**Hand-over after the visit to the tightening-tool maker**

The customer sells tightening equipment to firms that build assembly stations. They need an offset fixtured electric nutrunner spindle: bolted to a plate, with its square set to one side of the motor's axis. The first station runs six together on flywheel bolts. Expect 300 spindles a year.

**What it must do**
- Tighten to 150 N m and run down at 475 r/min.
- Drive a 1/2 inch square to ISO 1174, carrying a socket and extension of 0.5 kg, horizontally or pointing down.
- Let the square follow the bolt through 50 mm.
- Carry two torque transducers, one to shut off and one to check.
- Tighten once every 45 s over two shifts, with 500,000 tightenings between overhauls.

**What it must fit**
- Six bolts on an 80 mm circle, all tightened at once. Other stations set spindles in a row at 60 mm pitch.
- At most 900 mm from the square's tip to the rearmost point, with plug and cable counted, and at most 11 kg.
- Their fixture plates are 15 mm thick, with a 35 H7 bore and three M8 clearance holes on a 57 mm circle: one at the top and one 39° to each side of it. Screws go in from the front.
- Their servo controller supplies 570 V three-phase for a 1,500 W motor, and 24 V, through one hybrid cable. Its plug has an M28 × 1 coupling nut. The emergency stop is in the controller.
- The cable leaves in a different direction at each station, and gets pulled: allow 100 N.

**Surroundings**
Engine plant, with oil mist and splashes.

**Money**
Works cost should stay under €3,500 at this volume. Nobody wants to pay for tooling before the first stations are sold.

**Design reasoning**

## What six bolts on 80 mm leave

Neighbouring bolts stand 40 mm apart, and each spindle owns a 60° wedge. Near the output axis the body can therefore be 40 across at most. I take a keel section: a 35 mm round below, flanks closing at 60°, and 50 mm overall width. That leaves 5 mm between neighbours on the circle and 10 in a row. Motor and planetary gear lie 32.5 above the output, where the wedge is wide.

The main load is 150 N m, both through the shafts and back through the housings into the plate.

## Where the torque is made

| Choice | Option | At the brief's limits | Result |
|---|---|---|---|
| Offset | Planetary gear on the output axis, offset gear between it and the motor | Ring's roots are 43.3 across; 40 is free | Does not fit |
| | Two wheels with an idler in line between them, in 32.5 mm | Wheels about 16 across; the output spline socket alone needs 18.7 | Does not fit |
| | Two wheels in direct mesh | Output wheel 32.6 across its tips | Chosen |
| Reduction | One planetary stage, 6.5:1 overall | About 26 N m from the motor: four times the magnet length, +390 mm and +3.9 kg | Breaks 900 mm and 11 kg |
| | Two stages | 6.5 N m motor | Chosen |
| Torque reading | Gauges on the housing | A 100 N sideways cable pull, 101 mm above the output, adds 10 N m | False reading |
| | Gauges on the turning shaft | Cable pull stays in the housing | Chosen |

The ratio is 6.75 × 4.833 × 25/26 = 31.37, so 475 r/min needs 14,900 at the motor. With gears of 85%, 150 N m takes 150 / (31.37 × 0.85) = 5.6 N m; the motor peaks at 6.5. At full speed, 1,500 W gives about 26 N m at the square, enough for run-down. The final turn is slower.

Both stages run in one ring of 69 teeth, broached right through its housing: one cut instead of two rings. The second stage has planets 30 wide. Each pin carries 156 N m / (3 × 13.25 mm) = 3.9 kN on three needle cages rated 3.6 kN each.

In the offset pair the output wheel's working radius is 15.9 mm, so the tooth force is 9.4 kN along the pitch line and 10.6 kN in all. Each needle cup takes 5.3 kN against static ratings of 20 and 24. Faces 44 wide keep the flanks near 1,530 MPa at the pitch point. The profiles are shifted to keep the output wheel inside the keel; even so, only 0.95 mm of case remains beneath it.

## Following the bolt for 50 mm

The holder has a 15 mm spline that slides in a broached sleeve, which a splined driver turns. Spline engagement stays the same through the travel. A washer stops it going out, and the driver stops it going in. The spring's rate is 0.4 N/mm, so it pushes with 20 N out and 40 N in. The holder displaces 17 cm³ of air, which leaves through a 2.5 mm breather.

Torsion in the shank is 90 MPa. The 12.65 mm square sees about 360 MPa where it is solid, and more beside its 4 mm cross hole, so the holder is hardened right through.

## Two readings from one module

Two identical modules stand in line. Each has a 16 mm gauged waist at 16 × 150 N m / (π × 16³) = 187 MPa, between two 6804 bearings. The weakest section is the 14.6 mm neck behind each spline, at 245 MPa. Splines pass torque but no thrust. Rotary transformers carry supply and signal without contact.

A pilot centres each module joint. Two M8 screws of class 12.9 hold it at full preload: 2 × 29 kN × 0.12 × 28.5 mm = 198 N m. A torque wrench's scatter can leave 29 / 1.6 = 18 kN, or 124 N m, so tightening by angle must be laid down and its least preload worked out. Class 8.8 would hold about 116 N m and leave the rest to dowels with 0.2 play. At the gearbox's front, two close dowels 27.4 apart could carry the whole 156 N m at 5.7 kN each, or 290 MPa in shear.

## Cable out, without adding length

An outlet pointing straight back would put its mouth about 877 mm from the square's tip, leaving 23 mm for plug and cable. The connector therefore stands on a neck and normally points forward over the body. It rolls through 333° and swivels through 325°. Screws clamp both axes, and a pin and a dog stop them, because friction alone should not protect the wires.

The three phases pass through elbow and neck to the winding, with a bow of slack in the rear housing. Earth has screws in the end cap and the rear shield. The resolver is wired straight to the controller. A main board under the rear cover makes 5 V and polls a small board on each transducer, through a closed channel along the top. Covers lie on gaskets and the bridge duct on O-rings, against oil. The closed motor has no fan; a thermistor watches the winding.

## Pieces for 300 a year

With no money for moulds or dies, nearly all pieces are cut from bar, plate or sheet. Special broaches and hobs still have to be bought. They are ordered only once the first stations are sold; until then spark erosion must cut those teeth and sockets, at a higher price per spindle that has to be quoted.

| Pieces | Material | Process |
|---|---|---|
| Nose, adapters, transducer housings, offset plate and case | 42CrMo4 | Mill (nose turned first), blacken |
| Gearbox housing | 42CrMo4 | Mill, broach, induction harden the teeth, blacken |
| Holder, sleeve, driver, coupling, gauged shafts, carriers | 42CrMo4 | Turn, hob or broach, harden |
| Offset pair, planets, second sun, rotor shaft | 16MnCr5 | Turn, hob, carburise |
| Motor tube, rear shield, ring nut, pilot rings, spring guide | C45 | Turn, blacken the tube |
| Front shield, rear housing, connector, ducts, tray, covers, lids | Aluminium 6061-T6 | Turn or mill, anodise |
| Bushes, thrust rings | Phosphor bronze | Turn |
| Stop, end, planet and wear washers | Spring steel | Laser |
| Gaskets | Nitrile | Cut from sheet |
| Duct floor | Aluminium 5052-H32 | Laser, anodise |
| Spring | Spring steel | Coil |
| Lamp window | Acrylic | Mill |
| Boards | FR4 | Etch, solder |

Broaching asks for sections open from end to end, or for a chip groove in a blind socket, and hobbing for a neck where the cutter runs out. Aluminium is kept to pieces outside the 150 N m path, to save mass. Tooth flanks stay as hobbed and hardened, which saves grinding but leaves the contact less even.

Bought: stator and magnet rotor, resolver, rotary transformers, gauges, contact insert, bearings, seals, pins and screws, those between the modules in class 12.9.

## Assembly and service

The offset gear is built first and bolted to the gearbox. Planet carriers go in from the rear, then the complete motor. The transducers are built aside and go on from the front, rear one first, with the bridge duct caught between them. Driver, sleeve, spring, holder and nose follow, then rear housing, end cap with its neck, boards and covers, and last the elbow, barrel and transducer lids.

A sunk nipple greases the offset mesh; on a crowded plate the spindle comes off for this. The planets are repacked only at overhaul.

## Check against the brief

The model that follows still has a second sun with straight teeth and the connector described above. The sun must be changed, the sums left open above and below done, and the questions to the customer and the motor maker answered before release; eroding the first teeth holds nothing up.

| Target | Verdict |
|---|---|
| 150 N m | Not shown in full. Motor strong enough by calculation: 6.5 × 31.37 × 0.85 = 173 N m cold, an estimated 161 with warm magnets; gear losses and warm torque to be measured. Square's fatigue at its cross hole to be worked out and tested |
| 475 r/min | Not shown: at 14,900 motor r/min, 6.5 N m from 14 A means 418 V rms between phases, 591 V peak. Motor maker to confirm that speed on 570 V, or the winding must change |
| 1/2 inch square | Met: 12.65 over flats (12.59 to 12.70), 16.8 over corners (16.9 at most) |
| 0.5 kg socket, level or down | Down: met, with about 20 N or more pushing it out. Level: sliding friction to be tested |
| 50 mm travel | Stroke met. At 0.12 friction, 20 N slides the spline only up to 20 × 11.6 mm / 0.12 = 1.9 N m; the bolts' run-down torque to be asked, the spring strengthened if that is higher, and sliding tested |
| Two transducers | Met: two gauged shafts, each with its own board |
| 80 mm circle, 60 mm row | Met with the connectors forward: gaps of 5 and 10 mm |
| 900 mm | Met: 808, connector forward |
| 11 kg | Met: 9.8 kg |
| Fixture plate | Fit met: M8 × 45 screws leave 13 mm in the thread. Their class must still be set: after scatter three of 12.9 hold 186 N m, of 8.8 only 109 |
| 570 V, 1,500 W, 24 V, M28 × 1 plug | Supply met: the insert is rated 630 V and 20 A, for 570 V and 14 A. Plug not shown: the barrel's thread is internal; customer to say whether the nut's is external; if not, the barrel needs an external one |
| Cable direction | Partly met: forward at every station; sideways only where no neighbour stands; straight back, the plug and cable break 900 mm. Question to the customer: may the cable leave forward and bend away above the spindles, or may some stations exceed 900 mm? |
| 100 N cable pull | To be tested |
| Oil mist and splashes | To be tested |
| One tightening per 45 s | Motor temperature to be tested |
| 500,000 tightenings | Not met by calculation with the second sun as it is, nor shown for the offset pair; to be tested with the changed sun |
| €3,500 | Not costed; quotes to be had before release. Repeated modules, one ring, unground flanks and no moulds or dies serve it |

Life is the main doubt. The second sun's flanks bear about 1,400 MPa when evenly loaded, and an estimated 2,100 at the rear end once the sun twists. Carburised flanks bear about 1,500 for long life, so the sun must be hobbed with a slight helix and a crown, which its twist at 150 N m takes out together. Both have to be worked out, counting in how far the planet carrier twists, and loosening will then load the rear end harder. The offset pair, near 1,530 on unground flanks, is over that too: its limit for 500,000 tightenings must be worked out, or its faces widened. The life test must cover it as well, first with eroded teeth and again once they are hobbed. Other thin places are the 2.6 mm between the module screw holes and the flanks, and 1.0 mm between the motor screw holes and the spigot recess.

design.py (build123d, millimetres) builds the pieces and their assembly, and ends with product, the parts list, where each made piece names the folder of its shop programs. Its other words: bodies: what moves as one, the first standing still; joins: how the copies of a body hold; joints: a tree, each at 0 in the pose drawn; stops: copies that meet at the end of a range; couples: gears, screws, belts and cables; springs: their two ends; cables: drawn only; order: each copy with the way it comes from, and how far; show: about six seconds of the product at work; stands: false if it is held, hung or bolted down; mounted: what a wall, door or bench holds; planet: wheels on a carrier; part_of: the larger machine; yearly: how many are made in a year; spec: the ratings, loads, sizes and flows of such a product; drives: what moves each axis; tools: tool points with their payload; tolerances: datums, sizes and fits that matter, by piece. Part 1 of 3:

FILE: design.py
"""Offset fixtured nutrunner spindle: 150 N m, 475 r/min, 1/2 inch square, 50 mm of travel, two torque transducers.

A piece's z runs rearward along the spindle, its y up toward the cable channel. A station (S_...) is a distance
behind the mounting face, a height is measured from the output axis.
"""
from math import acos, atan2, cos, degrees, hypot, pi, radians, sin, sqrt, tan
from typing import NamedTuple

from build123d import *


class Turned(NamedTuple):
    """Outside and inside as (diameter, z) with z rising; a third number is a chamfer, or a radius if negative."""
    outside: list
    inside: list = []


class Holes(NamedTuple):
    """Equal holes, entered at points along a way. kind: drill, flat, bore, ream or tap; eased: with a lead-in."""
    points: list
    way: tuple
    d: float
    depth: float
    kind: str = "drill"
    pitch: float = 0
    eased: bool = False

    @property
    def lead(self):
        return self.pitch or PITCH[self.d]

    @property
    def pilot(self):
        """Diameter and depth of the drill that goes first."""
        if self.kind == "tap":
            return round(self.d - self.lead, 1 if self.d > 3 else 2), self.depth + 1.6 * self.lead
        if self.kind == "ream":
            return round(self.d - 0.2, 1), self.depth + 0.6
        return self.d, self.depth


class Gear(NamedTuple):
    """Involute teeth, one of them on +x; their tips are turned down by short modules."""
    module: float
    teeth: int
    shift: float = 0
    backlash: float = 0.06
    short: float = 0
    pressure: float = 20

    @property
    def pitch(self):
        return self.module * self.teeth

    @property
    def tip(self):
        return self.pitch + 2 * self.module * (1 + self.shift - self.short)

    @property
    def root(self):
        return self.pitch - 2 * self.module * (1.25 - self.shift)

    @property
    def neck(self):
        return self.root - 0.2


class Toothed(NamedTuple):
    """The room inside internal teeth: a gear's form between the bore and the roots."""
    gear: Gear
    bore: float
    roots: float


def polar(r, angle):
    return r * cos(radians(angle)), r * sin(radians(angle))


def point(d):
    """The length of a drill's point."""
    return d / 2 / tan(radians(DRILL_POINT / 2))


def pair(x, y, z):
    return [(-x, y, z), (x, y, z)]


REAR, FRONT, UP, DOWN, ACROSS = (0, 0, 1), (0, 0, -1), (0, 1, 0), (0, -1, 0), (1, 0, 0)
PITCH = {2: 0.4, 2.5: 0.45, 3: 0.5, 4: 0.7, 6: 1, 8: 1.25}
HEAD = {2: (3.8, 1.5), 2.5: (4.5, 2), 3: (5.5, 2.5), 6: (10, 5), 8: (13, 6)}  # ISO 4762: head and socket
DRILL_POINT = 140
LEAD_IN = 0.5  # chamfer of bores and shaft ends
PRESS, SLIP, RUN = 0.02, 0.02, 0.04  # interference, and the play of locating and running fits
TIGHT = 0.07  # interference of a turned piece, about twice the lathe's scatter
SHOULDER_R = 0.5  # at the foot of a hardened journal
K5 = 0.01  # a ball bearing's shaft, and its housing's bore, stand so much over their size
FINE = 1  # pitch of the large threads
GASKET_T, SQUEEZED, THICK_GASKET_T = 0.8, 0.65, 2.4  # nitrile sheet: the thin one free and fitted, and the thick one

# ---- Stations
REACH, BODY_L, TRAVEL = 137, 671, 50
NOSE_L, FLANGE_T, ADAPTER_L, TRANSDUCER_L = 64, 17, 45, 57
PLATE_L, CASE_L, GEARBOX_L, SHIELD_L, TUBE_L, HOUSING_L = 22.5, 64.5, 55, 32, 179, 54.5
S_ADAPTERS = (FLANGE_T, FLANGE_T + ADAPTER_L + TRANSDUCER_L)
S_TRANSDUCERS = tuple(s + ADAPTER_L for s in S_ADAPTERS)
S_PLATE = S_TRANSDUCERS[1] + TRANSDUCER_L
S_CASE = S_PLATE + PLATE_L
S_GEARBOX = S_CASE + CASE_L
S_SHIELD = S_GEARBOX + GEARBOX_L
S_TUBE = S_SHIELD + SHIELD_L
S_HOUSING = S_TUBE + TUBE_L
S_RESOLVER = S_HOUSING - 2
S_CAP = S_HOUSING + HOUSING_L

# ---- Gearing: 6.750 x 4.833 x 25 / 26 = 31.37
# Flanks stay as hobbed and hardened, where a gear shop would grind them
SUN_1, PLANET_1 = Gear(0.6, 12, 0.42, 0.05, 0.05), Gear(0.6, 28, 0.21, 0.05, 0.05)
SUN_2, PLANET_2 = SUN_1._replace(teeth=18), PLANET_1._replace(teeth=25)
RING = Toothed(Gear(0.6, 69, 0.3, -0.05), 40.7, 43.3)  # both stages run in it; induction hardened, where a gear shop would nitride it
WHEEL, INPUT_WHEEL = Gear(1.25, 25, -0.4, 0.08, 0.06, 25), Gear(1.25, 26, 0.92, 0.08, 0.1, 25)  # shifted, so that the output's tips stay inside the keel
SPLINE, SLIDE_SPLINE = Gear(0.8, 21), Gear(0.8, 29)
SOCKET = Toothed(SPLINE._replace(backlash=-0.06), 15.8, 18.7)
SUN_SOCKET = Toothed(SUN_2._replace(backlash=-0.05), 10.3, 12.2)
SLIDE_SOCKET = Toothed(SLIDE_SPLINE._replace(backlash=-0.06), 22, 25.1)
PLANETS, ORBIT_1, ORBIT_2 = (0, 120, 240), 12.35, 13.25
RATIO_1, RATIO_2 = 1 + RING.gear.teeth / SUN_1.teeth, 1 + RING.gear.teeth / SUN_2.teeth
OFFSET = 32.5  # the motor axis above the output
SPLINE_L, RUN_OUT, NECK_R = 8, 9.5, 1.5  # a spline, and the round-cornered neck behind it that the hob runs out in
CHIP_D = SOCKET.roots + 0.3  # a blind socket is cut by a rotary broach into a groove for the chips, where a gear shop would shape it

# ---- Sections
WIDTH, KEEL_R, FLANK_ANGLE, KEEL_CROWN, CASE_CROWN, BELLY_R = 50, 17.5, 30, 36, 32.5, 19
HALF, AXIS_HEIGHT = WIDTH / 2, KEEL_R
DECK = OFFSET + HALF  # the top of the motor, which the channel lies on
DUCT_W, COVER_W, GROOVE_W, COVER_WALL, EDGE_R = 18, 23, 18.4, 2, 2.5
LOW_CROWN, HIGH_CROWN = 52.5, 44.5  # radii of the channel's top, about the output and about the motor
LOW_DECK = KEEL_CROWN + 0.3

# ---- Bearings (bore, outside, width) and seals
B6804, B6000 = (20, 32, 7), (10, 26, 8)  # greased for life, with a rubber seal on each side
HK2518, HK2516, HK2016 = (25, 32, 18), (25, 32, 16), (20, 26, 16)  # static ratings of 24, 24 and 20 kN, for 5.3 kN each at 150 N m
K7X10 = (7, 10, 10)  # 3.6 kN; three of them bear a second planet's 3.9 kN
LIP_SEAL, WAVE_WASHER, WAVE_STRIP, LOCK_WASHER, EARTH_WASHER = (20.6, 29, 4), (20, 25.6, 1), 0.3, (6.4, 10, 0.7), (3.2, 6, 0.4)
SPIGOT_RING, NECK_RING, SCREW_RING, BRIDGE_RING = (37, 1.5), (18, 1.5), (6, 1), (8, 1)  # each squeezed by a fifth

# ---- The face between modules
BOLT_R, BOLT_ANGLE = 28.5, 39
BOLT_Y, BOLT_X = polar(BOLT_R, BOLT_ANGLE)
DOWEL_AT, DOWEL_D, DOWEL_L, DOWEL_PLAY = (20, 9.5), 5, 12, 0.2  # the pilot alone centres a joint; two dowels with play clock it and back up its friction
MODULE_BORE, PILOT_DEPTH = B6804[1], 3
KEEPER_AT = (9.5, 31)  # the small screw that keeps the nose on while the mounting screws are out


def dowel_seats(z, way):
    return Holes(pair(*DOWEL_AT, z), way, DOWEL_D - PRESS, DOWEL_L / 2 + 0.2, "ream")


def dowel_holes(z, way):
    return Holes(pair(*DOWEL_AT, z), way, DOWEL_D + DOWEL_PLAY, DOWEL_L / 2 + 0.5, eased=True)


# ---- Socket holder: the square is ISO 1174 size 12.5 (1/2 inch), 12.59 to 12.70 over its flats and 16.9 at most over its corners
SQUARE, SQUARE_L, SQUARE_CORNERS, SQUARE_FILLET, SHANK_D, SHANK_Z = 12.65, 15.5, 16.8, 1.5, 21, 18
S_STOP, SLIDE_L = -44, 15  # the front of the holder's spline, and its length
HOLDER_L = REACH + S_STOP + SLIDE_L
SPRING_D, SPRING_BORE, SPRING_ROOM = 10.5, 11, 60  # the spring sits in the drill's point
BORE_TIP = HOLDER_L - SPRING_ROOM - point(SPRING_D)
BORE_END = BORE_TIP + point(SPRING_BORE)
HOLDER = Turned([(SQUARE_CORNERS - 4.4, 0), (SQUARE_CORNERS, 1.5), (SQUARE_CORNERS, SHANK_Z), (SHANK_D - RUN, SHANK_Z, 1.3), (SHANK_D - RUN, HOLDER_L - SLIDE_L),
                 (SLIDE_SPLINE.tip, HOLDER_L - SLIDE_L, 0.3), (SLIDE_SPLINE.tip, HOLDER_L, LEAD_IN)],
                [(3, 0), (0, 1.5), (0, BORE_TIP), (SPRING_BORE, BORE_END), (SPRING_BORE, HOLDER_L, LEAD_IN)])
PIN_HOLE = Holes([(-SQUARE / 2, 0, 7.5)], ACROSS, 4, SQUARE + 0.5)

# ---- Nose: the pilot is 35 g6, for an H7 bore in the fixture plate
NOSE_D, PILOT_D, PILOT_L = 34.7, 2 * KEEL_R, 15
PILOT_RELIEF_D, PILOT_RELIEF_W = 34.2, 2  # the grinding wheel runs out here
BUSH_D, BUSH_L, WASHER_T, SLEEVE_D, SLEEVE_ROOM, SLEEVE_BUSH_L = 27, 13, 1.52, 29, 30, 15
S_WASHER = S_STOP - WASHER_T
S_BUSH = S_WASHER - 0.1 - BUSH_L
S_SLEEVE_BUSH = FLANGE_T + PILOT_DEPTH - 0.2 - SLEEVE_BUSH_L
NOSE = Turned([(NOSE_D, -NOSE_L, 1.2), (NOSE_D, -PILOT_L - 0.5), (PILOT_D - SLIP, -PILOT_L), (PILOT_D - SLIP, -PILOT_RELIEF_W), (PILOT_RELIEF_D, -PILOT_RELIEF_W), (PILOT_RELIEF_D, 0),
               (2 * KEEL_CROWN, 0), (2 * KEEL_CROWN, FLANGE_T)],
              [(LIP_SEAL[1], -NOSE_L, 0.3), (LIP_SEAL[1], LIP_SEAL[2] - NOSE_L), (22, LIP_SEAL[2] - NOSE_L), (22, S_BUSH), (BUSH_D, S_BUSH), (BUSH_D, S_BUSH + BUSH_L - 0.5, LEAD_IN),
               (SLEEVE_ROOM, S_BUSH + BUSH_L - 0.5), (SLEEVE_ROOM, S_SLEEVE_BUSH), (MODULE_BORE, S_SLEEVE_BUSH), (MODULE_BORE, FLANGE_T, 0.3)])
NOSE_BOLTS = Holes([*pair(BOLT_X, BOLT_Y, FLANGE_T), (0, BOLT_R, FLANGE_T)], FRONT, 9, FLANGE_T + 0.5)
NOSE_DOWEL = dowel_holes(FLANGE_T, FRONT)
KEEPER_HOLE = Holes([(*KEEPER_AT, FLANGE_T)], FRONT, 2.9, FLANGE_T + 0.5)
KEEPER_SEAT = Holes([(*KEEPER_AT, 0)], REAR, 5, 3, "flat")


def bush(bore, outside, length, edge=LEAD_IN):
    return Turned([(outside, 0, edge), (outside, length, edge)], [(bore, 0, edge), (bore, length, edge)])


# ---- Inside the nose
# The bushes are bonded, so that their bores stay as turned: 0.08 over the ground shank and sleeve.
NOSE_BUSH = bush(SHANK_D + RUN, BUSH_D - RUN, BUSH_L)
SLEEVE_BUSH = bush(SLEEVE_D + RUN, MODULE_BORE - RUN, SLEEVE_BUSH_L, 0.3)
STOP_WASHER = (SHANK_D + 0.3, SLEEVE_D, WASHER_T)
S_DRIVER = S_STOP + SLIDE_L + TRAVEL
DRIVER_D, DRIVER_L, DRIVER_NECK, DRIVER_SOCKET_L, CHIP_ROOM = 27, 34, SPLINE_L + RUN_OUT, 11.5, 3
SPRING_SEAT, GUIDE_D, GUIDE_PEG, GUIDE_GRIP, GUIDE_L = 4, 5 / 16 * 25.4, 7, 10, 66
DRIVER = Turned([(SLIDE_SPLINE.tip, 0, LEAD_IN), (SLIDE_SPLINE.tip, SPLINE_L), (SLIDE_SPLINE.neck, SPLINE_L, -NECK_R), (SLIDE_SPLINE.neck, DRIVER_NECK, -NECK_R), (DRIVER_D, DRIVER_NECK, 1.3), (DRIVER_D, DRIVER_L, LEAD_IN)],
                [(SPRING_BORE, 0, LEAD_IN), (SPRING_BORE, SPRING_SEAT), (GUIDE_PEG, SPRING_SEAT, 0.3), (GUIDE_PEG, DRIVER_L - DRIVER_SOCKET_L - CHIP_ROOM),
                 (CHIP_D, DRIVER_L - DRIVER_SOCKET_L - CHIP_ROOM), (CHIP_D, DRIVER_L - DRIVER_SOCKET_L), (SOCKET.bore, DRIVER_L - DRIVER_SOCKET_L), (SOCKET.bore, DRIVER_L, LEAD_IN)])
SLEEVE_L = S_DRIVER + DRIVER_NECK - S_STOP - 0.3
SLEEVE = bush(SLIDE_SOCKET.bore, SLEEVE_D - RUN, SLEEVE_L)
SPRING_GUIDE = Turned([(GUIDE_D, 0, 1.5), (GUIDE_D, GUIDE_L - GUIDE_GRIP), (GUIDE_PEG - RUN, GUIDE_L - GUIDE_GRIP), (GUIDE_PEG - RUN, GUIDE_L, LEAD_IN)])
S_SPRING = S_STOP + SLIDE_L - SPRING_ROOM
SPRING_WIRE, SPRING_COILS, SPRING_L = 1.1, 45, S_DRIVER + SPRING_SEAT - S_SPRING
SPRING_FREE = SPRING_L + 50  # 20 N with the holder out, 40 N with it in
THRUST_RING_T, ADAPTER_BORE, ADAPTER_SEAT, COUPLING_D = 2, 30, 40, 24
THRUST_RING = Turned([(ADAPTER_BORE - 0.1, 0), (ADAPTER_BORE - 0.1, THRUST_RING_T, 0.3)], [(SPLINE.tip + 1, 0), (SPLINE.tip + 1, THRUST_RING_T, 0.3)])

# ---- Adapter
ADAPTER_BORES = [Holes([(0, 0, 0)], REAR, COUPLING_D + 1, ADAPTER_L, "flat"), Holes([(0, 0, 0)], REAR, ADAPTER_BORE, ADAPTER_SEAT, "flat"),
                 Holes([(0, 0, 0)], REAR, MODULE_BORE + K5, PILOT_DEPTH, "bore")]
BEARING_PROUD = 2  # the transducer's front bearing is the pilot of its joint
ADAPTER_RECESS = Holes([(0, 0, ADAPTER_L)], FRONT, MODULE_BORE + SLIP, BEARING_PROUD, "bore")
MOUNTING_L, MOUNTING_TAP = 45, 30  # the mounting screws suit a fixture plate up to 18 thick, and seat without one
ADAPTER_FRONT = [Holes([*pair(BOLT_X, BOLT_Y, 0), (0, BOLT_R, 0)], REAR, 8, MOUNTING_TAP, "tap"), Holes([(*KEEPER_AT, 0)], REAR, 2.5, 7, "tap"), dowel_seats(0, REAR)]
ADAPTER_REAR = [Holes(pair(BOLT_X, BOLT_Y, ADAPTER_L), FRONT, 8, ADAPTER_L - MOUNTING_TAP, "tap"), dowel_seats(ADAPTER_L, FRONT)]
# The air that the holder displaces passes the splines and a breather, which opens into the gap under the transducer's box
BREATHER_D, BREATHER_Z = 2.5, 36
BREATHER = Holes([(0, KEEL_CROWN, BREATHER_Z)], DOWN, BREATHER_D, KEEL_CROWN - ADAPTER_BORE / 2 + 0.5)

# ---- Transducer housing, with its box for the board
LUG_T = 7
BOX_W = 22.5
BOX_BLEND = 2.1  # what the ball mill leaves between box and crown
POCKET_X = BOX_W / 2
POCKET_FLOOR, POCKET_R = 13.4, 2.5
BOX_Z, BOX_L, BOX_TOP, BOX_FLOOR, BOX_END = -21, 49, 48.5, 38, 5
BOX_ROOM_W = 19
LID_SCREW_X, LID_SCREW_IN = 9, 2.5
PORT_H, PORT_D, PORT_SEAT_D, PORT_SEAT_DEPTH, PORT_BUSH_BORE = 42.3, 8, 10.6, 1.8, 6.8
BUSH_COLLAR_T, PORT_HEAD_D = 0.5, PORT_SEAT_D - 0.3  # the threaded bush tightens on a collar, which the bridge's O-ring lies on
FRONT_SEAT_DEPTH = PORT_SEAT_DEPTH + BUSH_COLLAR_T
CARD_L, CARD_W, CARD_T, CARD_Z = 28, 18, 1, BOX_Z + BOX_L / 2
CARD_SCREW_X, CARD_SCREW_Z, BOSS_D, BOSS_H = 6, CARD_Z, 5, 1
TRANSDUCER_BORE = Holes([(0, 0, TRANSDUCER_L)], FRONT, MODULE_BORE + K5, TRANSDUCER_L, "bore")
TRANSDUCER_FRONT = [Holes(pair(BOLT_X, BOLT_Y, 0), REAR, 9, LUG_T + 0.5), dowel_holes(0, REAR),
                    Holes([(0, PORT_H, BOX_Z)], REAR, PORT_SEAT_D, FRONT_SEAT_DEPTH, "flat"), Holes([(0, PORT_H, BOX_Z)], REAR, PORT_D, BOX_END + 2.2, "tap", FINE)]
TRANSDUCER_REAR = [Holes(pair(BOLT_X, BOLT_Y, TRANSDUCER_L), FRONT, 9, LUG_T + 0.5), dowel_holes(TRANSDUCER_L, FRONT),
                   Holes([(0, PORT_H, BOX_Z + BOX_L)], FRONT, PORT_SEAT_D, PORT_SEAT_DEPTH, "flat"), Holes([(0, PORT_H, BOX_Z + BOX_L)], FRONT, PORT_D, BOX_END + 0.5)]
LID_SCREWS = Holes([p for z in (BOX_Z + LID_SCREW_IN, BOX_Z + BOX_L - LID_SCREW_IN) for p in pair(LID_SCREW_X, BOX_TOP, z)], DOWN, 2, 5.7, "tap")
CARD_SCREWS = Holes(pair(CARD_SCREW_X, BOX_FLOOR + BOSS_H, CARD_SCREW_Z), DOWN, 2, 4, "tap")
# The stator coil slides in from the rear; its lead's outlet runs in a slot, whose end sets it under a hole that passes the plug
COIL_X, COIL_Z, COIL_KEY_D, COIL_KEY_L = 4.5, 20.5, 3, 5
COIL_Y = sqrt((MODULE_BORE / 2) ** 2 - COIL_X ** 2)
COIL_HOLE = Holes([(COIL_X, BOX_FLOOR, COIL_Z)], DOWN, 4.8, 24)
COIL_SLOT = Holes([(COIL_X, COIL_Y, TRANSDUCER_L)], FRONT, COIL_KEY_D + 0.4, TRANSDUCER_L - COIL_Z + COIL_KEY_L / 2, "flat")
LID_FOOT, LID_SEAT, LID_NOTCH_R, LID_SPIGOT = BOX_TOP + SQUEEZED, 1.2, 2.2, 1.4
LID_HOLES = Holes([(x, LID_SEAT, z - BOX_Z) for x, _, z in LID_SCREWS.points], DOWN, 2.4, LID_SEAT + 0.3)

# ---- Inside a transducer
WAIST_D, WAIST_R, COLLAR_D, COLLAR_L, SPAN = 16, 3, 23, 3, 31
JOURNAL_Z = SPLINE_L + RUN_OUT
GAUGED_L = 2 * (JOURNAL_Z + B6804[2]) + SPAN
GAUGED_Z = -BEARING_PROUD - JOURNAL_Z
SPLINE_END = [(SPLINE.tip, 0, LEAD_IN), (SPLINE.tip, SPLINE_L), (SPLINE.neck, SPLINE_L, -NECK_R), (SPLINE.neck, JOURNAL_Z, -NECK_R)]
GAUGED_HALF = [*SPLINE_END, (B6804[0] + K5, JOURNAL_Z, 1), (B6804[0] + K5, JOURNAL_Z + B6804[2]), (COLLAR_D, JOURNAL_Z + B6804[2]),
               (COLLAR_D, JOURNAL_Z + B6804[2] + COLLAR_L), (WAIST_D, JOURNAL_Z + B6804[2] + COLLAR_L, -WAIST_R)]
GAUGED = Turned([*GAUGED_HALF, *[(d, GAUGED_L - z, *edge) for d, z, *edge in reversed(GAUGED_HALF)]])
SPAN_Z = B6804[2] - BEARING_PROUD
PILOT_RING_Z = SPAN_Z + SPAN + B6804[2]
PILOT_RING = bush(27, MODULE_BORE - SLIP, TRANSDUCER_L + PILOT_DEPTH - 0.2 - PILOT_RING_Z)
# The rotor coil is bonded to the front collar only, so that it takes no torque; the gauges are soldered to it through two windows.
COIL_GAP = 0.5  # both coils stand clear of the bearings, which lie between the adapter's recess and the pilot ring
COIL_FRONT, COIL_L = SPAN_Z + COIL_GAP, SPAN - 2 * COIL_GAP
ROTOR_COIL, STATOR_COIL, COIL_WINDOW = (COLLAR_D + 0.05, 26, COIL_L), (27, MODULE_BORE - 0.04, COIL_L), (7, 10)
GAUGE = (5, 8, 0.3)
LONG_COUPLING = bush(SOCKET.bore, COUPLING_D, TRANSDUCER_L - PILOT_RING_Z + ADAPTER_SEAT - THRUST_RING_T - 0.6)

# ---- Offset gear but for the outside
# Each gear has its large journal at its splined end, so that a large cup stands beside a small one in plate and case.
FACE_W, CAVITY_L, WEAR_T, WHEEL_ROOM, INPUT_ROOM, STUB_L, CUP_SUNK = 44, 46, 0.91, WHEEL.tip + 0.5, INPUT_WHEEL.tip + 0.95, 17, 0.3
S_TEETH = S_CASE + (CAVITY_L - FACE_W) / 2
S_WHEEL = S_TRANSDUCERS[1] + GAUGED_Z + GAUGED_L - SPLINE_L - 0.5  # the output gear's nose reaches over the rear transducer's spline
TEETH_END, WHEEL_CHIP_ROOM = STUB_L + FACE_W, 6
WHEEL_L, INPUT_L = STUB_L + S_TEETH + FACE_W - S_WHEEL, TEETH_END + STUB_L
WHEEL_SOCKET, INPUT_SOCKET = (WHEEL_L - SPLINE_L - 1, WHEEL_L), (INPUT_L - 27, INPUT_L - 16)


def wheel_blank(gear, length, socket):
    """Small journal, teeth and large journal, in which the socket lies between two z."""
    start, end = socket
    mouth = [(CHIP_D, end), (CHIP_D, length, LEAD_IN)] if end < length else []
    return Turned([(HK2016[0], 0, 1), (HK2016[0], STUB_L, -SHOULDER_R), (gear.tip, STUB_L, 0.3), (gear.tip, TEETH_END, 0.3), (HK2516[0], TEETH_END, -SHOULDER_R), (HK2516[0], length, 1)],
                  [(0, 0), (0, start - WHEEL_CHIP_ROOM), (CHIP_D, start - WHEEL_CHIP_ROOM), (CHIP_D, start), (SOCKET.bore, start), (SOCKET.bore, end, LEAD_IN), *mouth])


WHEEL_BLANK, INPUT_BLANK = wheel_blank(WHEEL, WHEEL_L, WHEEL_SOCKET), wheel_blank(INPUT_WHEEL, INPUT_L, INPUT_SOCKET)
WEAR_BORE = HK2516[0] + 2 * SHOULDER_R + 0.3
TIE_X, TIE_Y, TIE_SEAT = 19, 18, 6.2
CASE_DOWEL, GEARBOX_DOWEL = (20, 14), (13.7, 23.8)  # the gearbox's stand in the middle of its lobes, clear of the ring's roots and the duct's groove
DOWEL_ZONE, CUP_ZONE = 0.02, 0.03  # position of the dowel holes and the needle cups' seats, which are cut in one holding
CUP_FIT = {HK2516[1]: (-0.028, -0.012), HK2016[1]: (-0.024, -0.011)}  # N6 to ISO 286, the seat in steel that holds a drawn cup to DIN 618 and sets its play
DUCT_SCREW_X, S_DUCT_SCREWS = 6, 231
PLATE_FRONT = [Holes([(0, 0, 0)], REAR, MODULE_BORE + K5, PILOT_DEPTH, "bore"), Holes(pair(BOLT_X, BOLT_Y, 0), REAR, 8, 15, "tap"), dowel_seats(0, REAR),
               Holes(pair(TIE_X, OFFSET + TIE_Y, 0), REAR, 10.5, TIE_SEAT, "flat"), Holes(pair(TIE_X, OFFSET + TIE_Y, 0), REAR, 6.6, PLATE_L + 0.5)]
PLATE_REAR = [Holes([(0, 0, PLATE_L)], FRONT, 27, PLATE_L, "flat"), Holes([(0, 0, PLATE_L)], FRONT, HK2518[1] - PRESS, HK2518[2] + CUP_SUNK, "bore"),
              Holes([(0, OFFSET, PLATE_L)], FRONT, HK2016[1] - PRESS, HK2016[2] + CUP_SUNK, "bore"), Holes(pair(*CASE_DOWEL, PLATE_L), FRONT, DOWEL_D + SLIP, DOWEL_L / 2 + 0.2, "ream", eased=True)]
PLATE_TOP = Holes(pair(DUCT_SCREW_X, DECK, S_DUCT_SCREWS - S_PLATE), DOWN, 2, 4.5, "tap")
GEAR_ROOMS = [Holes([(0, 0, 0)], REAR, WHEEL_ROOM, CAVITY_L, "flat"), Holes([(0, OFFSET, 0)], REAR, INPUT_ROOM, CAVITY_L, "flat")]
CASE_FRONT = [Holes([(0, OFFSET, CAVITY_L)], REAR, 22, CASE_L - CAVITY_L, "flat"), Holes([(0, OFFSET, CAVITY_L)], REAR, HK2516[1] - PRESS, HK2516[2] + CUP_SUNK, "bore"),
              Holes([(0, 0, CAVITY_L)], REAR, HK2016[1] - PRESS, HK2016[2] + CUP_SUNK, "bore"),
              Holes(pair(TIE_X, OFFSET + TIE_Y, 0), REAR, 6.6, CASE_L + 0.5), Holes(pair(*CASE_DOWEL, 0), REAR, DOWEL_D - PRESS, DOWEL_L / 2, "ream")]
CASE_REAR = Holes(pair(GEARBOX_DOWEL[0], OFFSET + GEARBOX_DOWEL[1], CASE_L), FRONT, DOWEL_D + SLIP, DOWEL_L / 2 + 0.2, "ream", eased=True)
# All gears and needles are packed with lithium EP grease, NLGI 2 with MoS2, which the output cup's lip, the front rotor bearing's seals and flange sealant on the three joints keep in.
# The planets are repacked at overhaul, and a sunk nipple in the far flank feeds the offset mesh
NIPPLE_AT, NIPPLE_HEAD, NIPPLE_L = (HALF, 15, CAVITY_L / 2), 3, 6.5
NIPPLE_HOLES = [Holes([NIPPLE_AT], (-1, 0, 0), d, depth, kind) for d, depth, kind in ((11, NIPPLE_HEAD + 0.2, "flat"), (6, NIPPLE_HEAD + NIPPLE_L + 2, "tap"), (3, HALF - 5, "drill"))]

# ---- Planetary gearbox, z from its front face but for the outside
# The ring is broached right through the housing. Both carriers and the second sun float, so that the three planets of a stage share the load.
RING_SPIGOT_D, RING_SPIGOT_L, BELLY_TAPER = 46.5, 5, 20
RING_L = GEARBOX_L + RING_SPIGOT_L
END_WASHER, PLANET_WASHER, END_PLAY = (CHIP_D, RING.bore - 0.4, 0.76), (K7X10[0] + 0.2, 13, 0.46), 0.3
CHEEK_Z, WINDOW_Z, CAGE_END, CAGE_D, CAGE_BORE = 0.9, 7.6, 43.8, 39.8, 14
PLANET_2_W, PLANET_1_W, WINDOW_W, WINDOW_R, WINDOW_FLOOR = 3 * K7X10[2], K7X10[2], 18.4, 2.5, 3.4
PLANET_2_Z, PLANET_1_Z = WINDOW_Z + 2 * END_PLAY, RING_L - PLANET_1_W
WINDOW_L = PLANET_2_W + 4 * END_PLAY
DISC_T, DISC_D = 5, CAGE_D  # as large as the ring's tips allow, for the wall round the pressed pins
DISC_Z = PLANET_1_Z - END_PLAY - DISC_T
PIN_D, PIN_2_L, PIN_1_L = K7X10[0], 42, 15
FLANGE_SCREW_X, FLANGE_SCREW_Y = polar(27.5, 45)
GEARBOX_FRONT = [Holes(pair(TIE_X, TIE_Y, 0), REAR, 6, 10.8, "tap"), Holes(pair(*GEARBOX_DOWEL, 0), REAR, DOWEL_D - PRESS, DOWEL_L / 2, "ream")]
GEARBOX_REAR = [Holes([(0, 0, RING_L)], FRONT, RING.bore, RING_L, "bore"), Holes(pair(FLANGE_SCREW_X, FLANGE_SCREW_Y, GEARBOX_L), FRONT, 6, 11, "tap")]
BELLY_CONE = [(2 * (BELLY_R + (HALF - BELLY_R) * sqrt(2)) + 0.2, GEARBOX_L - BELLY_TAPER), (WIDTH + 0.2, GEARBOX_L)]  # the belly's corners run out into the motor's round
STUB_Z = [S_TEETH - STUB_L + z - S_GEARBOX for z in (INPUT_SOCKET[0] + 0.5, INPUT_SOCKET[1] - 0.5)]  # the carrier's spline, in the input gear
CAGE = Turned([(SPLINE.tip, STUB_Z[0], LEAD_IN), (SPLINE.tip, STUB_Z[1]), (SPLINE.neck, STUB_Z[1], -NECK_R), (SPLINE.neck, CHEEK_Z, -NECK_R), (CAGE_D, CHEEK_Z, LEAD_IN), (CAGE_D, CAGE_END, LEAD_IN)],
              [(0, STUB_Z[0]), (0, WINDOW_Z), (CAGE_BORE, WINDOW_Z), (CAGE_BORE, CAGE_END, LEAD_IN)])
CAGE_PINS = Holes([(*polar(ORBIT_2, a), CAGE_END) for a in PLANETS], FRONT, PIN_D - PRESS, CAGE_END - CHEEK_Z + 0.5, "ream")
SUN_Z, SUN_2_END, SUN_STUB = WINDOW_Z + END_PLAY, DISC_Z + DISC_T - 0.1, SUN_SOCKET.roots - 0.3  # the sun's teeth run on into the carrier, with their tips turned down
SUN = Turned([(SUN_2.tip, SUN_Z, 0.3), (SUN_2.tip, DISC_Z), (SUN_STUB, DISC_Z), (SUN_STUB, SUN_2_END, 0.3)])
DISC = bush(SUN_SOCKET.bore, DISC_D, DISC_T, 0.3)
DISC_PINS = Holes([(*polar(ORBIT_1, a), DISC_T) for a in PLANETS], FRONT, PIN_D - PRESS, DISC_T + 0.5, "ream")
PLANET_1_BLANK, PLANET_2_BLANK = bush(K7X10[1], PLANET_1.tip, PLANET_1_W, 0.3), bush(K7X10[1], PLANET_2.tip, PLANET_2_W, 0.3)

# ---- Motor but for the outside
MOTOR_FLANGE_T, SCALLOP_R, FRONT_PILOT, FRONT_PILOT_L, REAR_THREAD, SPIGOT_L = 7, 6, 35.5, 3, 47, 12
STATOR_D, STATOR_BORE, STACK_L, WINDING_D, WINDING_L, S_STACK = 44, 25, 130, 37.5, 10, 415  # 5 stay free behind the winding for its leads
MAGNET_D, ROTOR_D, TUBE_BORE, WINDING_ROOM = 24, 14, 1.375 * 25.4, WINDING_D + 1
S_PINION, PINION_L, PINION_NECK_R = S_GEARBOX + PLANET_1_Z - 0.1, PLANET_1_W + 0.2, 1
S_ROTOR_BEARINGS = (376, S_RESOLVER - 11)
RESOLVER_D, RESOLVER_GAP, RESOLVER_BORE, RESOLVER_L = 26.5, 16, 6, 16
HOUSING_BORE, RING_GROOVE_D, RING_GROOVE_W = 40, 37.6, 2
# A dowel clocks the tube on the front shield, and two pins in the tube's top clock stator and rear shield: the shield slides straight on over the leads, and a ring nut clamps it
RIM_D, RIM_T, SHIELD_RING_Z, NUT_L, NUT_SLOT_W, NUT_SLOT_DEPTH = 45.5, 5, 12.5, 8.5, 4, 2
S_RIM_SEAT = S_RESOLVER - SPIGOT_L
RIM_SEAT_Z, NUT_Z = S_RIM_SEAT - S_TUBE, S_RIM_SEAT + RIM_T - S_TUBE
SHIELD_SEAT_Z = S_ROTOR_BEARINGS[0] - S_SHIELD
WASHER_SEAT_D, WASHER_SEAT_Z = RING.bore + 0.3, RING_SPIGOT_L + 1
FRONT_SHIELD = Turned([(2 * CASE_CROWN, 0), (2 * CASE_CROWN, MOTOR_FLANGE_T), (WIDTH, MOTOR_FLANGE_T), (WIDTH, SHIELD_L), (FRONT_PILOT - SLIP, SHIELD_L), (FRONT_PILOT - SLIP, SHIELD_L + FRONT_PILOT_L, LEAD_IN)],
                      [(RING_SPIGOT_D + K5, 0, 0.3), (RING_SPIGOT_D + K5, RING_SPIGOT_L + 0.2), (WASHER_SEAT_D, RING_SPIGOT_L + 0.2), (WASHER_SEAT_D, WASHER_SEAT_Z), (18, WASHER_SEAT_Z), (18, SHIELD_SEAT_Z),
                       (B6000[1] + K5, SHIELD_SEAT_Z), (B6000[1] + K5, SHIELD_SEAT_Z + B6000[2] + 1, LEAD_IN), (30, SHIELD_SEAT_Z + B6000[2] + 1), (30, SHIELD_L + FRONT_PILOT_L, LEAD_IN)])
SHIELD_BOLTS = Holes(pair(FLANGE_SCREW_X, FLANGE_SCREW_Y, MOTOR_FLANGE_T), FRONT, 6.4, MOTOR_FLANGE_T + 0.5)
TUBE_SCREW_R, TUBE_SCREW_ANGLES, TUBE_SCREW_SEAT, TUBE_DOWEL, TUBE_DOWEL_AT = 20.2, range(20, 360, 90), 12, (3, 10), polar(21.5, 245)
TUBE_SCREWS = [(*polar(TUBE_SCREW_R, a), 0) for a in TUBE_SCREW_ANGLES]
SHIELD_SCREWS = [Holes(TUBE_SCREWS, REAR, 5.9, TUBE_SCREW_SEAT, "flat"), Holes(TUBE_SCREWS, REAR, 3.3, SHIELD_L + 0.5)]
SHIELD_DOWEL = Holes([(*TUBE_DOWEL_AT, SHIELD_L)], FRONT, TUBE_DOWEL[0] - PRESS, TUBE_DOWEL[1] / 2, "ream")
STACK_Z, WINDING_Z = S_STACK - S_TUBE, S_STACK - S_TUBE - WINDING_L - 1
TUBE = Turned([(WIDTH, 0), (WIDTH, TUBE_L)],
              [(FRONT_PILOT + K5, 0, 0.3), (FRONT_PILOT + K5, WINDING_Z), (WINDING_ROOM, WINDING_Z), (WINDING_ROOM, STACK_Z), (STATOR_D, STACK_Z), (STATOR_D, RIM_SEAT_Z, 0.2), (RIM_D, RIM_SEAT_Z), (RIM_D, NUT_Z - 2),
               (REAR_THREAD + 0.2, NUT_Z - 2), (REAR_THREAD + 0.2, NUT_Z), (REAR_THREAD, NUT_Z), (REAR_THREAD, TUBE_L)])
TUBE_FRONT = [Holes(TUBE_SCREWS, REAR, 3, 6, "tap"), Holes([(*TUBE_DOWEL_AT, 0)], REAR, TUBE_DOWEL[0] + 0.1, TUBE_DOWEL[1] / 2 + 0.5)]
S_SADDLE_SCREW, INDEX_PIN, INDEX_FLOOR = 401.5, (3, 4), 20.7
TUBE_TOP = [Holes([(0, HALF, S_SADDLE_SCREW - S_TUBE)], DOWN, 3, 5.3, "tap"),
            Holes([(0, HALF, z) for z in (STACK_Z + STACK_L - 10, RIM_SEAT_Z + 1.5)], DOWN, INDEX_PIN[0] - PRESS, INDEX_PIN[1], "ream")]
RING_NUT = Turned([(REAR_THREAD, 0, 0.7), (REAR_THREAD, NUT_L, 0.7)], [(HOUSING_BORE + 0.2, 0, LEAD_IN), (HOUSING_BORE + 0.2, NUT_L, 0.3)])
REAR_SEAT_Z = S_ROTOR_BEARINGS[1] + B6000[2] + WAVE_WASHER[2] - S_RESOLVER
FLOATING_SEAT = B6000[1] + SLIP  # ground, so that the rear bearing slides under its wave washer
REAR_SHIELD = Turned([(RIM_D - SLIP, -SPIGOT_L, 0.2), (RIM_D - SLIP, RIM_T - SPIGOT_L), (HOUSING_BORE - RUN, RIM_T - SPIGOT_L), (HOUSING_BORE - RUN, SHIELD_RING_Z - RING_GROOVE_W / 2),
                      (RING_GROOVE_D, SHIELD_RING_Z - RING_GROOVE_W / 2), (RING_GROOVE_D, SHIELD_RING_Z + RING_GROOVE_W / 2), (HOUSING_BORE - RUN, SHIELD_RING_Z + RING_GROOVE_W / 2), (HOUSING_BORE - RUN, RESOLVER_L, LEAD_IN)],
                     [(FLOATING_SEAT, -SPIGOT_L, LEAD_IN), (FLOATING_SEAT, REAR_SEAT_Z), (19, REAR_SEAT_Z), (19, 0), (RESOLVER_D, 0), (RESOLVER_D, RESOLVER_L, 0.3)])
LEAD_R, LEAD_ANGLES, EARTH_R, EARTH_ANGLE = 15.9, (250, 270, 290, 70), 16.3, 200
LEAD_SLEEVE, LUG_GAUGE = (2, 3, RESOLVER_L + SPIGOT_L), 0.8
LEAD_HOLES = Holes([(*polar(LEAD_R, a), RESOLVER_L) for a in LEAD_ANGLES], FRONT, LEAD_SLEEVE[1], LEAD_SLEEVE[2] + 0.5)
EARTH_HOLE = Holes([(*polar(EARTH_R, EARTH_ANGLE), RESOLVER_L)], FRONT, 3, 6.2, "tap")
FLANK_SCREW_X, FLANK_SCREW_SEAT, S_FLANK_SCREWS = 14.5, 17.3, 580.5
SHIELD_FLANK = [Holes(pair(FLANK_SCREW_X, 17, S_FLANK_SCREWS - S_RESOLVER), DOWN, 3.5, 5, "flat"), Holes(pair(FLANK_SCREW_X, 12, S_FLANK_SCREWS - S_RESOLVER), DOWN, 2.5, 5.5, "tap")]
ROTOR_Z = [s - S_PINION for s in (S_ROTOR_BEARINGS[0], S_ROTOR_BEARINGS[0] + B6000[2], S_ROTOR_BEARINGS[1], S_RESOLVER, S_RESOLVER + RESOLVER_L)]
ROTOR_SHAFT = Turned([(SUN_1.tip, 0, 0.3), (SUN_1.tip, PINION_L), (SUN_1.neck, PINION_L, -PINION_NECK_R), (SUN_1.neck, ROTOR_Z[0], -PINION_NECK_R), (B6000[0] + K5, ROTOR_Z[0], 0.3), (B6000[0] + K5, ROTOR_Z[1]),
                      (ROTOR_D - RUN, ROTOR_Z[1], 0.3), (ROTOR_D - RUN, ROTOR_Z[2], 0.3), (B6000[0] + K5, ROTOR_Z[2]), (B6000[0] + K5, ROTOR_Z[3], LEAD_IN), (RESOLVER_BORE - RUN, ROTOR_Z[3]), (RESOLVER_BORE - RUN, ROTOR_Z[4], LEAD_IN)])

# ---- Rear housing and connector
CAP_L, DOME_R, CAP_SPIGOT_L, CAP_ROOM, CAP_ROOM_END = BODY_L - S_CAP, 20, 17, 19, 25
# The clamp screw only clamps. A pin, shut in under the tray, stands 3 deep in a groove of its own: it keeps the cap on and stops its roll
CLAMP_GROOVE_D, RETAINER_GROOVE_D, CLAMP_GROOVE_W, CLAMP_Z, RETAINER_Z, CAP_RING_Z = 37, 33.8, 4.15, -3.8, -9.7, -14.4
CAP_GROOVES = [(CAP_RING_Z, RING_GROOVE_W, RING_GROOVE_D), (RETAINER_Z, CLAMP_GROOVE_W, RETAINER_GROOVE_D), (CLAMP_Z, CLAMP_GROOVE_W, CLAMP_GROOVE_D)]
ROLL_PIN, ROLL_PIN_TOP, ROLL = (4, 8), 19.8, (-148, 185)  # the stop pin stands to one side, so that the neck can point straight down
S_TRAY_SCREWS, TRAY_SCREW_X, S_OPENING, OPENING_D = 591, 5, 604, 14
HOUSING_ROOM = Holes([(0, 0, 0)], REAR, HOUSING_BORE, HOUSING_L, "bore")
HOUSING_TOP = [Holes(pair(FLANK_SCREW_X, HALF, S_FLANK_SCREWS - S_HOUSING), DOWN, 5, HALF - FLANK_SCREW_SEAT, "flat"), Holes(pair(FLANK_SCREW_X, FLANK_SCREW_SEAT, S_FLANK_SCREWS - S_HOUSING), DOWN, 2.9, 5.5, "flat"),
               Holes(pair(TRAY_SCREW_X, HALF, S_TRAY_SCREWS - S_HOUSING), DOWN, 3, 7.3, "tap")]
HOUSING_OPENING = Holes([(0, HALF, S_OPENING - S_HOUSING)], DOWN, OPENING_D, 7, "flat")
RETAINER_HOLE = Holes([(0, HALF, HOUSING_L + RETAINER_Z)], DOWN, ROLL_PIN[0] + SLIP, 6, "ream")
CLAMP_HOLE = Holes([(0, -HALF, HOUSING_L + CLAMP_Z)], UP, 4, 6.6, "tap")
CAP = Turned([(HOUSING_BORE - RUN, -CAP_SPIGOT_L, LEAD_IN), *[(d, z + side * w / 2) for z, w, floor in CAP_GROOVES
                                                               for d, side in ((HOUSING_BORE - RUN, -1), (floor, -1), (floor, 1), (HOUSING_BORE - RUN, 1))], (HOUSING_BORE - RUN, 0), (WIDTH, 0, 0.3), (WIDTH, CAP_L, -DOME_R)],
             [(CAP_ROOM, -CAP_SPIGOT_L, 1.5), (CAP_ROOM, CAP_ROOM_END), (0, CAP_ROOM_END), (0, CAP_L)])
ROLL_PIN_ANGLE = 270 - sum(ROLL) / 2
ROLL_PIN_HOLE = Holes([(*polar(RETAINER_GROOVE_D / 2, ROLL_PIN_ANGLE), RETAINER_Z)], (*polar(-1, ROLL_PIN_ANGLE), 0), ROLL_PIN[0] - PRESS, RETAINER_GROOVE_D / 2 - ROLL_PIN_TOP + ROLL_PIN[1], "ream")
CAP_EARTH_R, CAP_EARTH_ANGLE = 14, 165
CAP_EARTH_HOLE = Holes([(*polar(CAP_EARTH_R, CAP_EARTH_ANGLE), -CAP_SPIGOT_L)], REAR, 3, 5.6, "tap")
NECK_LEAN, NECK_FOOT, NECK_D, NECK_JOURNAL, NECK_BORE = 10, 15, 31, 21, 16
NECK_SEAT, COLLAR_Z, ELBOW_Z, NECK_TOP, BARREL_Z = 15.5, 24.5, 39, 46, 54.5  # along the neck, from the motor axis
NECK_WAY = (0, *polar(1, NECK_LEAN))


def on_neck(height):
    return 0, height * NECK_WAY[1], NECK_FOOT + height * NECK_WAY[2]


GUIDE_TUBE, GUIDE_TUBE_Z, CAP_BUSH_L = (6.2, 8, 67), -12, 8  # the clamp screw runs in an insulating tube, and a bush covers the edge that the leads turn round
CAP_NECK = [Holes([on_neck(height)], tuple(-v for v in NECK_WAY), d, height - floor, kind) for height, floor, d, kind in
            ((28, NECK_SEAT, NECK_D, "bore"), (NECK_SEAT, 2, NECK_BORE, "flat"), (-7.5, GUIDE_TUBE_Z, GUIDE_TUBE[1] + 0.1, "flat"), (GUIDE_TUBE_Z, -21, 6, "tap"))]
NECK_RING_Z, NECK_GROOVE_D, NECK_GROOVE_W = 42.5, 18.6, 2
NECK = Turned([(NECK_D + TIGHT, NECK_SEAT, LEAD_IN), (NECK_D + TIGHT, COLLAR_Z), (NECK_JOURNAL + TIGHT, COLLAR_Z), (NECK_JOURNAL + TIGHT, ELBOW_Z - 1), (NECK_JOURNAL - RUN, ELBOW_Z - 0.5),
               (NECK_JOURNAL - RUN, NECK_RING_Z - NECK_GROOVE_W / 2), (NECK_GROOVE_D, NECK_RING_Z - NECK_GROOVE_W / 2), (NECK_GROOVE_D, NECK_RING_Z + NECK_GROOVE_W / 2),
               (NECK_JOURNAL - RUN, NECK_RING_Z + NECK_GROOVE_W / 2), (NECK_JOURNAL - RUN, NECK_TOP, LEAD_IN)], [(NECK_BORE, NECK_SEAT, LEAD_IN), (NECK_BORE, NECK_TOP, 1)])
COLLAR_D_OUT, COLLAR_NOSE_R, COLLAR_NOSE = NECK_D + 0.6, 9, 19  # the collar runs forward in a nose under the elbow's arm
COLLAR_BORE = Holes([(0, 0, COLLAR_Z)], REAR, NECK_JOURNAL, ELBOW_Z - COLLAR_Z, "bore")
DOG_R, DOG_W, DOG_H, DOG_ARC, DOG_PLAY, SWIVEL = 12.9, 2.6, 3.2, 15, 0.1, (-140, 185)  # a dog on the collar stops the elbow just past straight back
BARREL_D, BARREL_SEAM, BARREL_L, BARREL_THREAD, BARREL_SPIGOT = 33, 41, 45, 28, 7.5
BARREL_GAP, PLUG_THREAD_Z = 0.2, (12, 22)  # the barrel seats on the insert, and takes the plug's M28 x 1 coupling nut
ELBOW_BOTTOM, ELBOW_TOP, ELBOW_RAMP, ELBOW_BLEND = ELBOW_Z - BARREL_Z, 6, ((1, 6), (21, 17)), 3
ELBOW_POST = [(15.4, -24), (15.1, -9), (12.6, 20)]  # radius and height, through which its side arches

ELBOW_ARM = [(BARREL_D / 2, BARREL_SEAM), (15.3, 22), (11, 0)]
MARK_DEPTH, MARK_R = 0.4, 2.5  # the sunk field on the arm's top and the crease in each side have the ball mill's round
ARM_FIELD, ARM_FIELD_ARC, ARM_CREASE = (20.5, 31.5), 84, [(22.5, 75), (26.5, 100), (27.5, 130)]  # places along the arm, and degrees from its top
INSERT_D, INSERT_FLANGE, INSERT_FLANGE_T, INSERT_TAIL, INSERT_NOSE = 22, 26.8, 3.2, 8, 16
INSERT_SEAT = BARREL_SPIGOT + INSERT_FLANGE_T
ELBOW_ROOF = 1
ELBOW_BELOW = [Holes([(0, 0, ELBOW_BOTTOM)], REAR, NECK_JOURNAL, NECK_TOP - ELBOW_Z + 0.5, "bore"), Holes([(0, 0, ELBOW_BOTTOM)], REAR, 19, ELBOW_ROOF - ELBOW_BOTTOM, "flat"), Holes([(0, 0, ELBOW_ROOF)], REAR, 6.4, 12.5)]
ELBOW_AHEAD = [Holes([(0, BARREL_SEAM, 0)], DOWN, BARREL_THREAD - FINE, INSERT_SEAT, "flat"), Holes([(0, BARREL_SEAM, 0)], DOWN, INSERT_D + 0.2, 23, "flat")]
PASSAGE = Holes([(0, BARREL_SEAM - ELBOW_AHEAD[1].depth, -2)], DOWN, 11, 13, "flat")
ELBOW_THREAD = Holes([(0, BARREL_SEAM, 0)], DOWN, BARREL_THREAD, BARREL_SPIGOT + 1.5, "tap", FINE)
ELBOW_SEAT = Holes([(0, 0, ELBOW_TOP + 6)], FRONT, 11.5, 6, "flat")
SCREW_RING_SEAT = Holes([(0, 0, ELBOW_TOP)], FRONT, 7.6, 1.4, "flat")
BARREL = Turned([(BARREL_THREAD, -BARREL_SPIGOT, 0.7), (BARREL_THREAD, -2), (BARREL_THREAD - 1.6, -2), (BARREL_THREAD - 1.6, BARREL_GAP), (BARREL_D, BARREL_GAP, 0.9), (BARREL_D, BARREL_L, 0.3)],
                [(INSERT_D + 0.1, -BARREL_SPIGOT, 0.3), (INSERT_D + 0.1, PLUG_THREAD_Z[0] - 2), (BARREL_THREAD + 0.2, PLUG_THREAD_Z[0] - 2), (BARREL_THREAD + 0.2, PLUG_THREAD_Z[0]),
                 (BARREL_THREAD, PLUG_THREAD_Z[0]), (BARREL_THREAD, PLUG_THREAD_Z[1]), (30.5, PLUG_THREAD_Z[1]), (30.5, BARREL_L, 0.3)])

# ---- Cable channel; y from the face that each piece lies on
S_BRIDGE, BRIDGE_L, BRIDGE_BORE = S_TRANSDUCERS[0] + BOX_Z + BOX_L, ADAPTER_L + TRANSDUCER_L - BOX_L, 7
BRIDGE_SPIGOT, BRIDGE_PROUD = PORT_SEAT_D - 0.15, PORT_SEAT_DEPTH - 0.8 * BRIDGE_RING[1]  # each spigot presses an O-ring into its seat
BRIDGE_HOLE = Holes([(0, PORT_H - LOW_DECK, -BRIDGE_PROUD)], REAR, BRIDGE_BORE, BRIDGE_L + 2 * BRIDGE_PROUD + 0.5)
PORT_GASKET = (6.5, PORT_HEAD_D, THICK_GASKET_T)
S_DUCT, S_GASKET, S_JOINING, S_COVER = S_TRANSDUCERS[1] + BOX_Z + BOX_L + 0.2, 394, 396, 448
LEG_L, LEG_DROP, LEG_CORNER, DUCT_L, ROOF = S_PLATE - 0.2 - S_DUCT, DECK - LOW_DECK, 1.5, S_GASKET - S_DUCT, 16
DUCT_SEAT, DUCT_ROOM_W, FLOOR_T, DUCT_SCREW_Z = 17, DUCT_W - 2 * COVER_WALL, 0.91, S_DUCT_SCREWS - S_DUCT
DUCT_HOLES = [Holes(pair(DUCT_SCREW_X, HIGH_CROWN - HALF, DUCT_SCREW_Z), DOWN, 4.2, HIGH_CROWN - HALF - DUCT_SEAT, "flat"), Holes(pair(DUCT_SCREW_X, DUCT_SEAT, DUCT_SCREW_Z), DOWN, 2.4, DUCT_SEAT + 0.3)]
# The long duct is shut all round: its leg is solid but for a slanting bore, a strip is bonded under its channel, and a tongue leads into the joining cover
LEG_SLANT, LEG_BORE_D, LEG_BORE_L, LEG_BORE_AHEAD = 38, 6.5, 44, 3
LEG_WAY = (0, *reversed(polar(1, LEG_SLANT)))
LEG_BORE = Holes([(0, PORT_H - DECK - LEG_BORE_AHEAD * LEG_WAY[1], -LEG_BORE_AHEAD * LEG_WAY[2])], LEG_WAY, LEG_BORE_D, LEG_BORE_AHEAD + LEG_BORE_L, "flat")
S_TRAY, TRAY_T, FOOT_L, SADDLE_R = S_JOINING, 3.5, 9, HALF + 0.1
TONGUE_W, TONGUE_L, TONGUE_Y = DUCT_ROOM_W - 0.4, S_JOINING + COVER_WALL - S_GASKET, (TRAY_T + GASKET_T, ROOF - 0.1)
DUCT_PORT = Holes([(0, sum(TONGUE_Y) / 2, DUCT_L + TONGUE_L)], FRONT, PORT_D, TONGUE_L + COVER_WALL + 2)
COVER_FOOT = TRAY_T + SQUEEZED
COVER_TOP, COVER_ROOF, COVER_SEAT, COVER_SCREW_X, PILLAR_R = HIGH_CROWN - HALF - COVER_FOOT, ROOF - COVER_FOOT, 12.15, 9, 2.7
S_JOINING_SCREWS, S_COVER_SCREWS = (427,), (467, 597)
S_SLOPE, SLOPE, S_LOW_ROOF, LOW_ROOF = 600, NECK_LEAN, 610, 7.3
S_WINDOW, WINDOW, WINDOW_LEDGE, WINDOW_HOLE = 527.5, (19.5, 9), 12.8, (13, 6)
S_BOARD, BOARD_L, BOARD_W, BOARD_T, BOARD_LIFT, BOARD_SCREWS = 527, 108, 18, 1.6, 2, (-38, 10, 34)
BOARD_CORNER, BOARD_HOLES, CARD_HOLES = 1, [(z, 0) for z in BOARD_SCREWS], [(CARD_SCREW_Z - CARD_Z, side * CARD_SCREW_X) for side in (-1, 1)]
TRAY_OPENING = Holes([(0, TRAY_T, S_OPENING - S_TRAY)], DOWN, OPENING_D, TRAY_T + 0.5, "flat")
TRAY_HOLES = [Holes([p for s in S_JOINING_SCREWS + S_COVER_SCREWS for p in pair(COVER_SCREW_X, TRAY_T, s - S_TRAY)], DOWN, 2, TRAY_T + 0.9, "tap"),
              Holes([(0, TRAY_T + BOARD_LIFT, S_BOARD + z - S_TRAY) for z in BOARD_SCREWS], DOWN, 2, 4.2, "tap"),
              Holes([(0, TRAY_T, S_SADDLE_SCREW - S_TRAY), *pair(TRAY_SCREW_X, TRAY_T, S_TRAY_SCREWS - S_TRAY)], DOWN, 3.4, TRAY_T + 0.3)]


def cover_holes(start, stations):
    spots = [p for s in stations for p in pair(COVER_SCREW_X, COVER_TOP, s - start)]
    return [Holes(spots, DOWN, 4.2, COVER_TOP - COVER_SEAT, "flat"), Holes(spots, DOWN, 2.4, COVER_TOP + 0.3)]


JOINING_HOLES, COVER_HOLES = cover_holes(S_JOINING, S_JOINING_SCREWS), cover_holes(S_COVER, S_COVER_SCREWS)


# ================================================================ Sketches and features

def half_section(shape):
    """Half the section of a turned piece, in the plane XZ."""
    inside = shape.inside or [(0, shape.outside[0][1]), (0, shape.outside[-1][1])]
    corners = [(Vector(d / 2, z), *edge) for d, z, *edge in [*shape.outside, *reversed(inside)]]
    points, rounds = [], []
    for k, (here, *edge) in enumerate(corners):
        if edge and edge[0] > 0:
            points += [here + (corners[j % len(corners)][0] - here).normalized() * edge[0] for j in (k - 1, k + 1)]
        else:
            points.append(here)
            rounds += [(here, -radius) for radius in edge]
    while points[-1].X == 0 and points[-2].X == 0 and points[-3].X == 0:
        del points[-2]
    with BuildSketch(Plane.XZ) as section:
        with BuildLine():
            Polyline(points, close=True)
        make_face()
        for corner, radius in rounds:
            fillet(section.vertices().sort_by_distance(corner)[0], radius)
    return section.sketch


def flank(gear, inner, outer):
    """Radius and angle off a tooth's middle, along its side from the inner diameter to the outer."""
    pressure = radians(gear.pressure)
    base = gear.pitch / 2 * cos(pressure)
    thickness = gear.module * (pi / 2 + 2 * gear.shift * tan(pressure)) - gear.backlash
    first = max(base, inner / 2)
    radii = [first + (outer / 2 - first) * (k / 4) ** 1.5 for k in range(5)]
    side = [(r, degrees(thickness / gear.pitch + tan(pressure) - pressure - tan(acos(base / r)) + acos(base / r))) for r in radii]
    return [(inner / 2, side[0][1]), *side] if first > inner / 2 else side


def teeth(gear, inner, outer):
    """A gear's outline: one tooth and its gap, patterned round the axis."""
    side, step = flank(gear, inner, outer), 360 / gear.teeth
    rise, fall = ([polar(r, way * a) for r, a in side] for way in (-1, 1))
    with BuildLine() as tooth:
        for points in (rise, fall):
            Spline(points[-5:])
            if len(points) > 5:
                Line(*points[:2])
        ThreePointArc(rise[-1], (outer / 2, 0), fall[-1])
        ThreePointArc(fall[0], polar(inner / 2, step / 2), polar(inner / 2, step - side[0][1]))
    return Wire([edge.rotate(Axis.Z, k * step) for k in range(gear.teeth) for edge in tooth.edges()])


def hob(gear, start, end):
    gaps = Face(Wire.make_circle(gear.tip / 2 + 1), [teeth(gear, gear.root, gear.tip + 0.1)])
    extrude(Pos(0, 0, start) * gaps, end - start, dir=REAR, mode=Mode.SUBTRACT)


def broach(room, start, end):
    extrude(Pos(0, 0, start) * Face(teeth(room.gear, room.bore - 0.1, room.roots)), end - start, dir=REAR, mode=Mode.SUBTRACT)


def drill(*sets):
    """Sinks each set of holes; a thread stands at its major diameter, and a bored seat or an eased hole has a lead-in."""
    for holes in sets:
        core, deep = holes.pilot
        wall = [(holes.d, 0), (holes.d, holes.depth)]
        if holes.kind == "bore" or holes.eased:
            wall[:1] = [(holes.d + 0.6, 0), (holes.d, 0.3)]
        if holes.kind in ("tap", "ream"):
            wall += [(core, holes.depth), (core, deep)]
        if holes.kind in ("tap", "ream", "drill"):
            wall.append((0.1, deep + point(core - 0.1)))
        with BuildPart(mode=Mode.PRIVATE) as cutter:
            revolve(half_section(Turned(wall)), Axis.Z)
        with Locations([Plane(mouth, z_dir=holes.way) for mouth in holes.points]):
            add(cutter.part, mode=Mode.SUBTRACT)
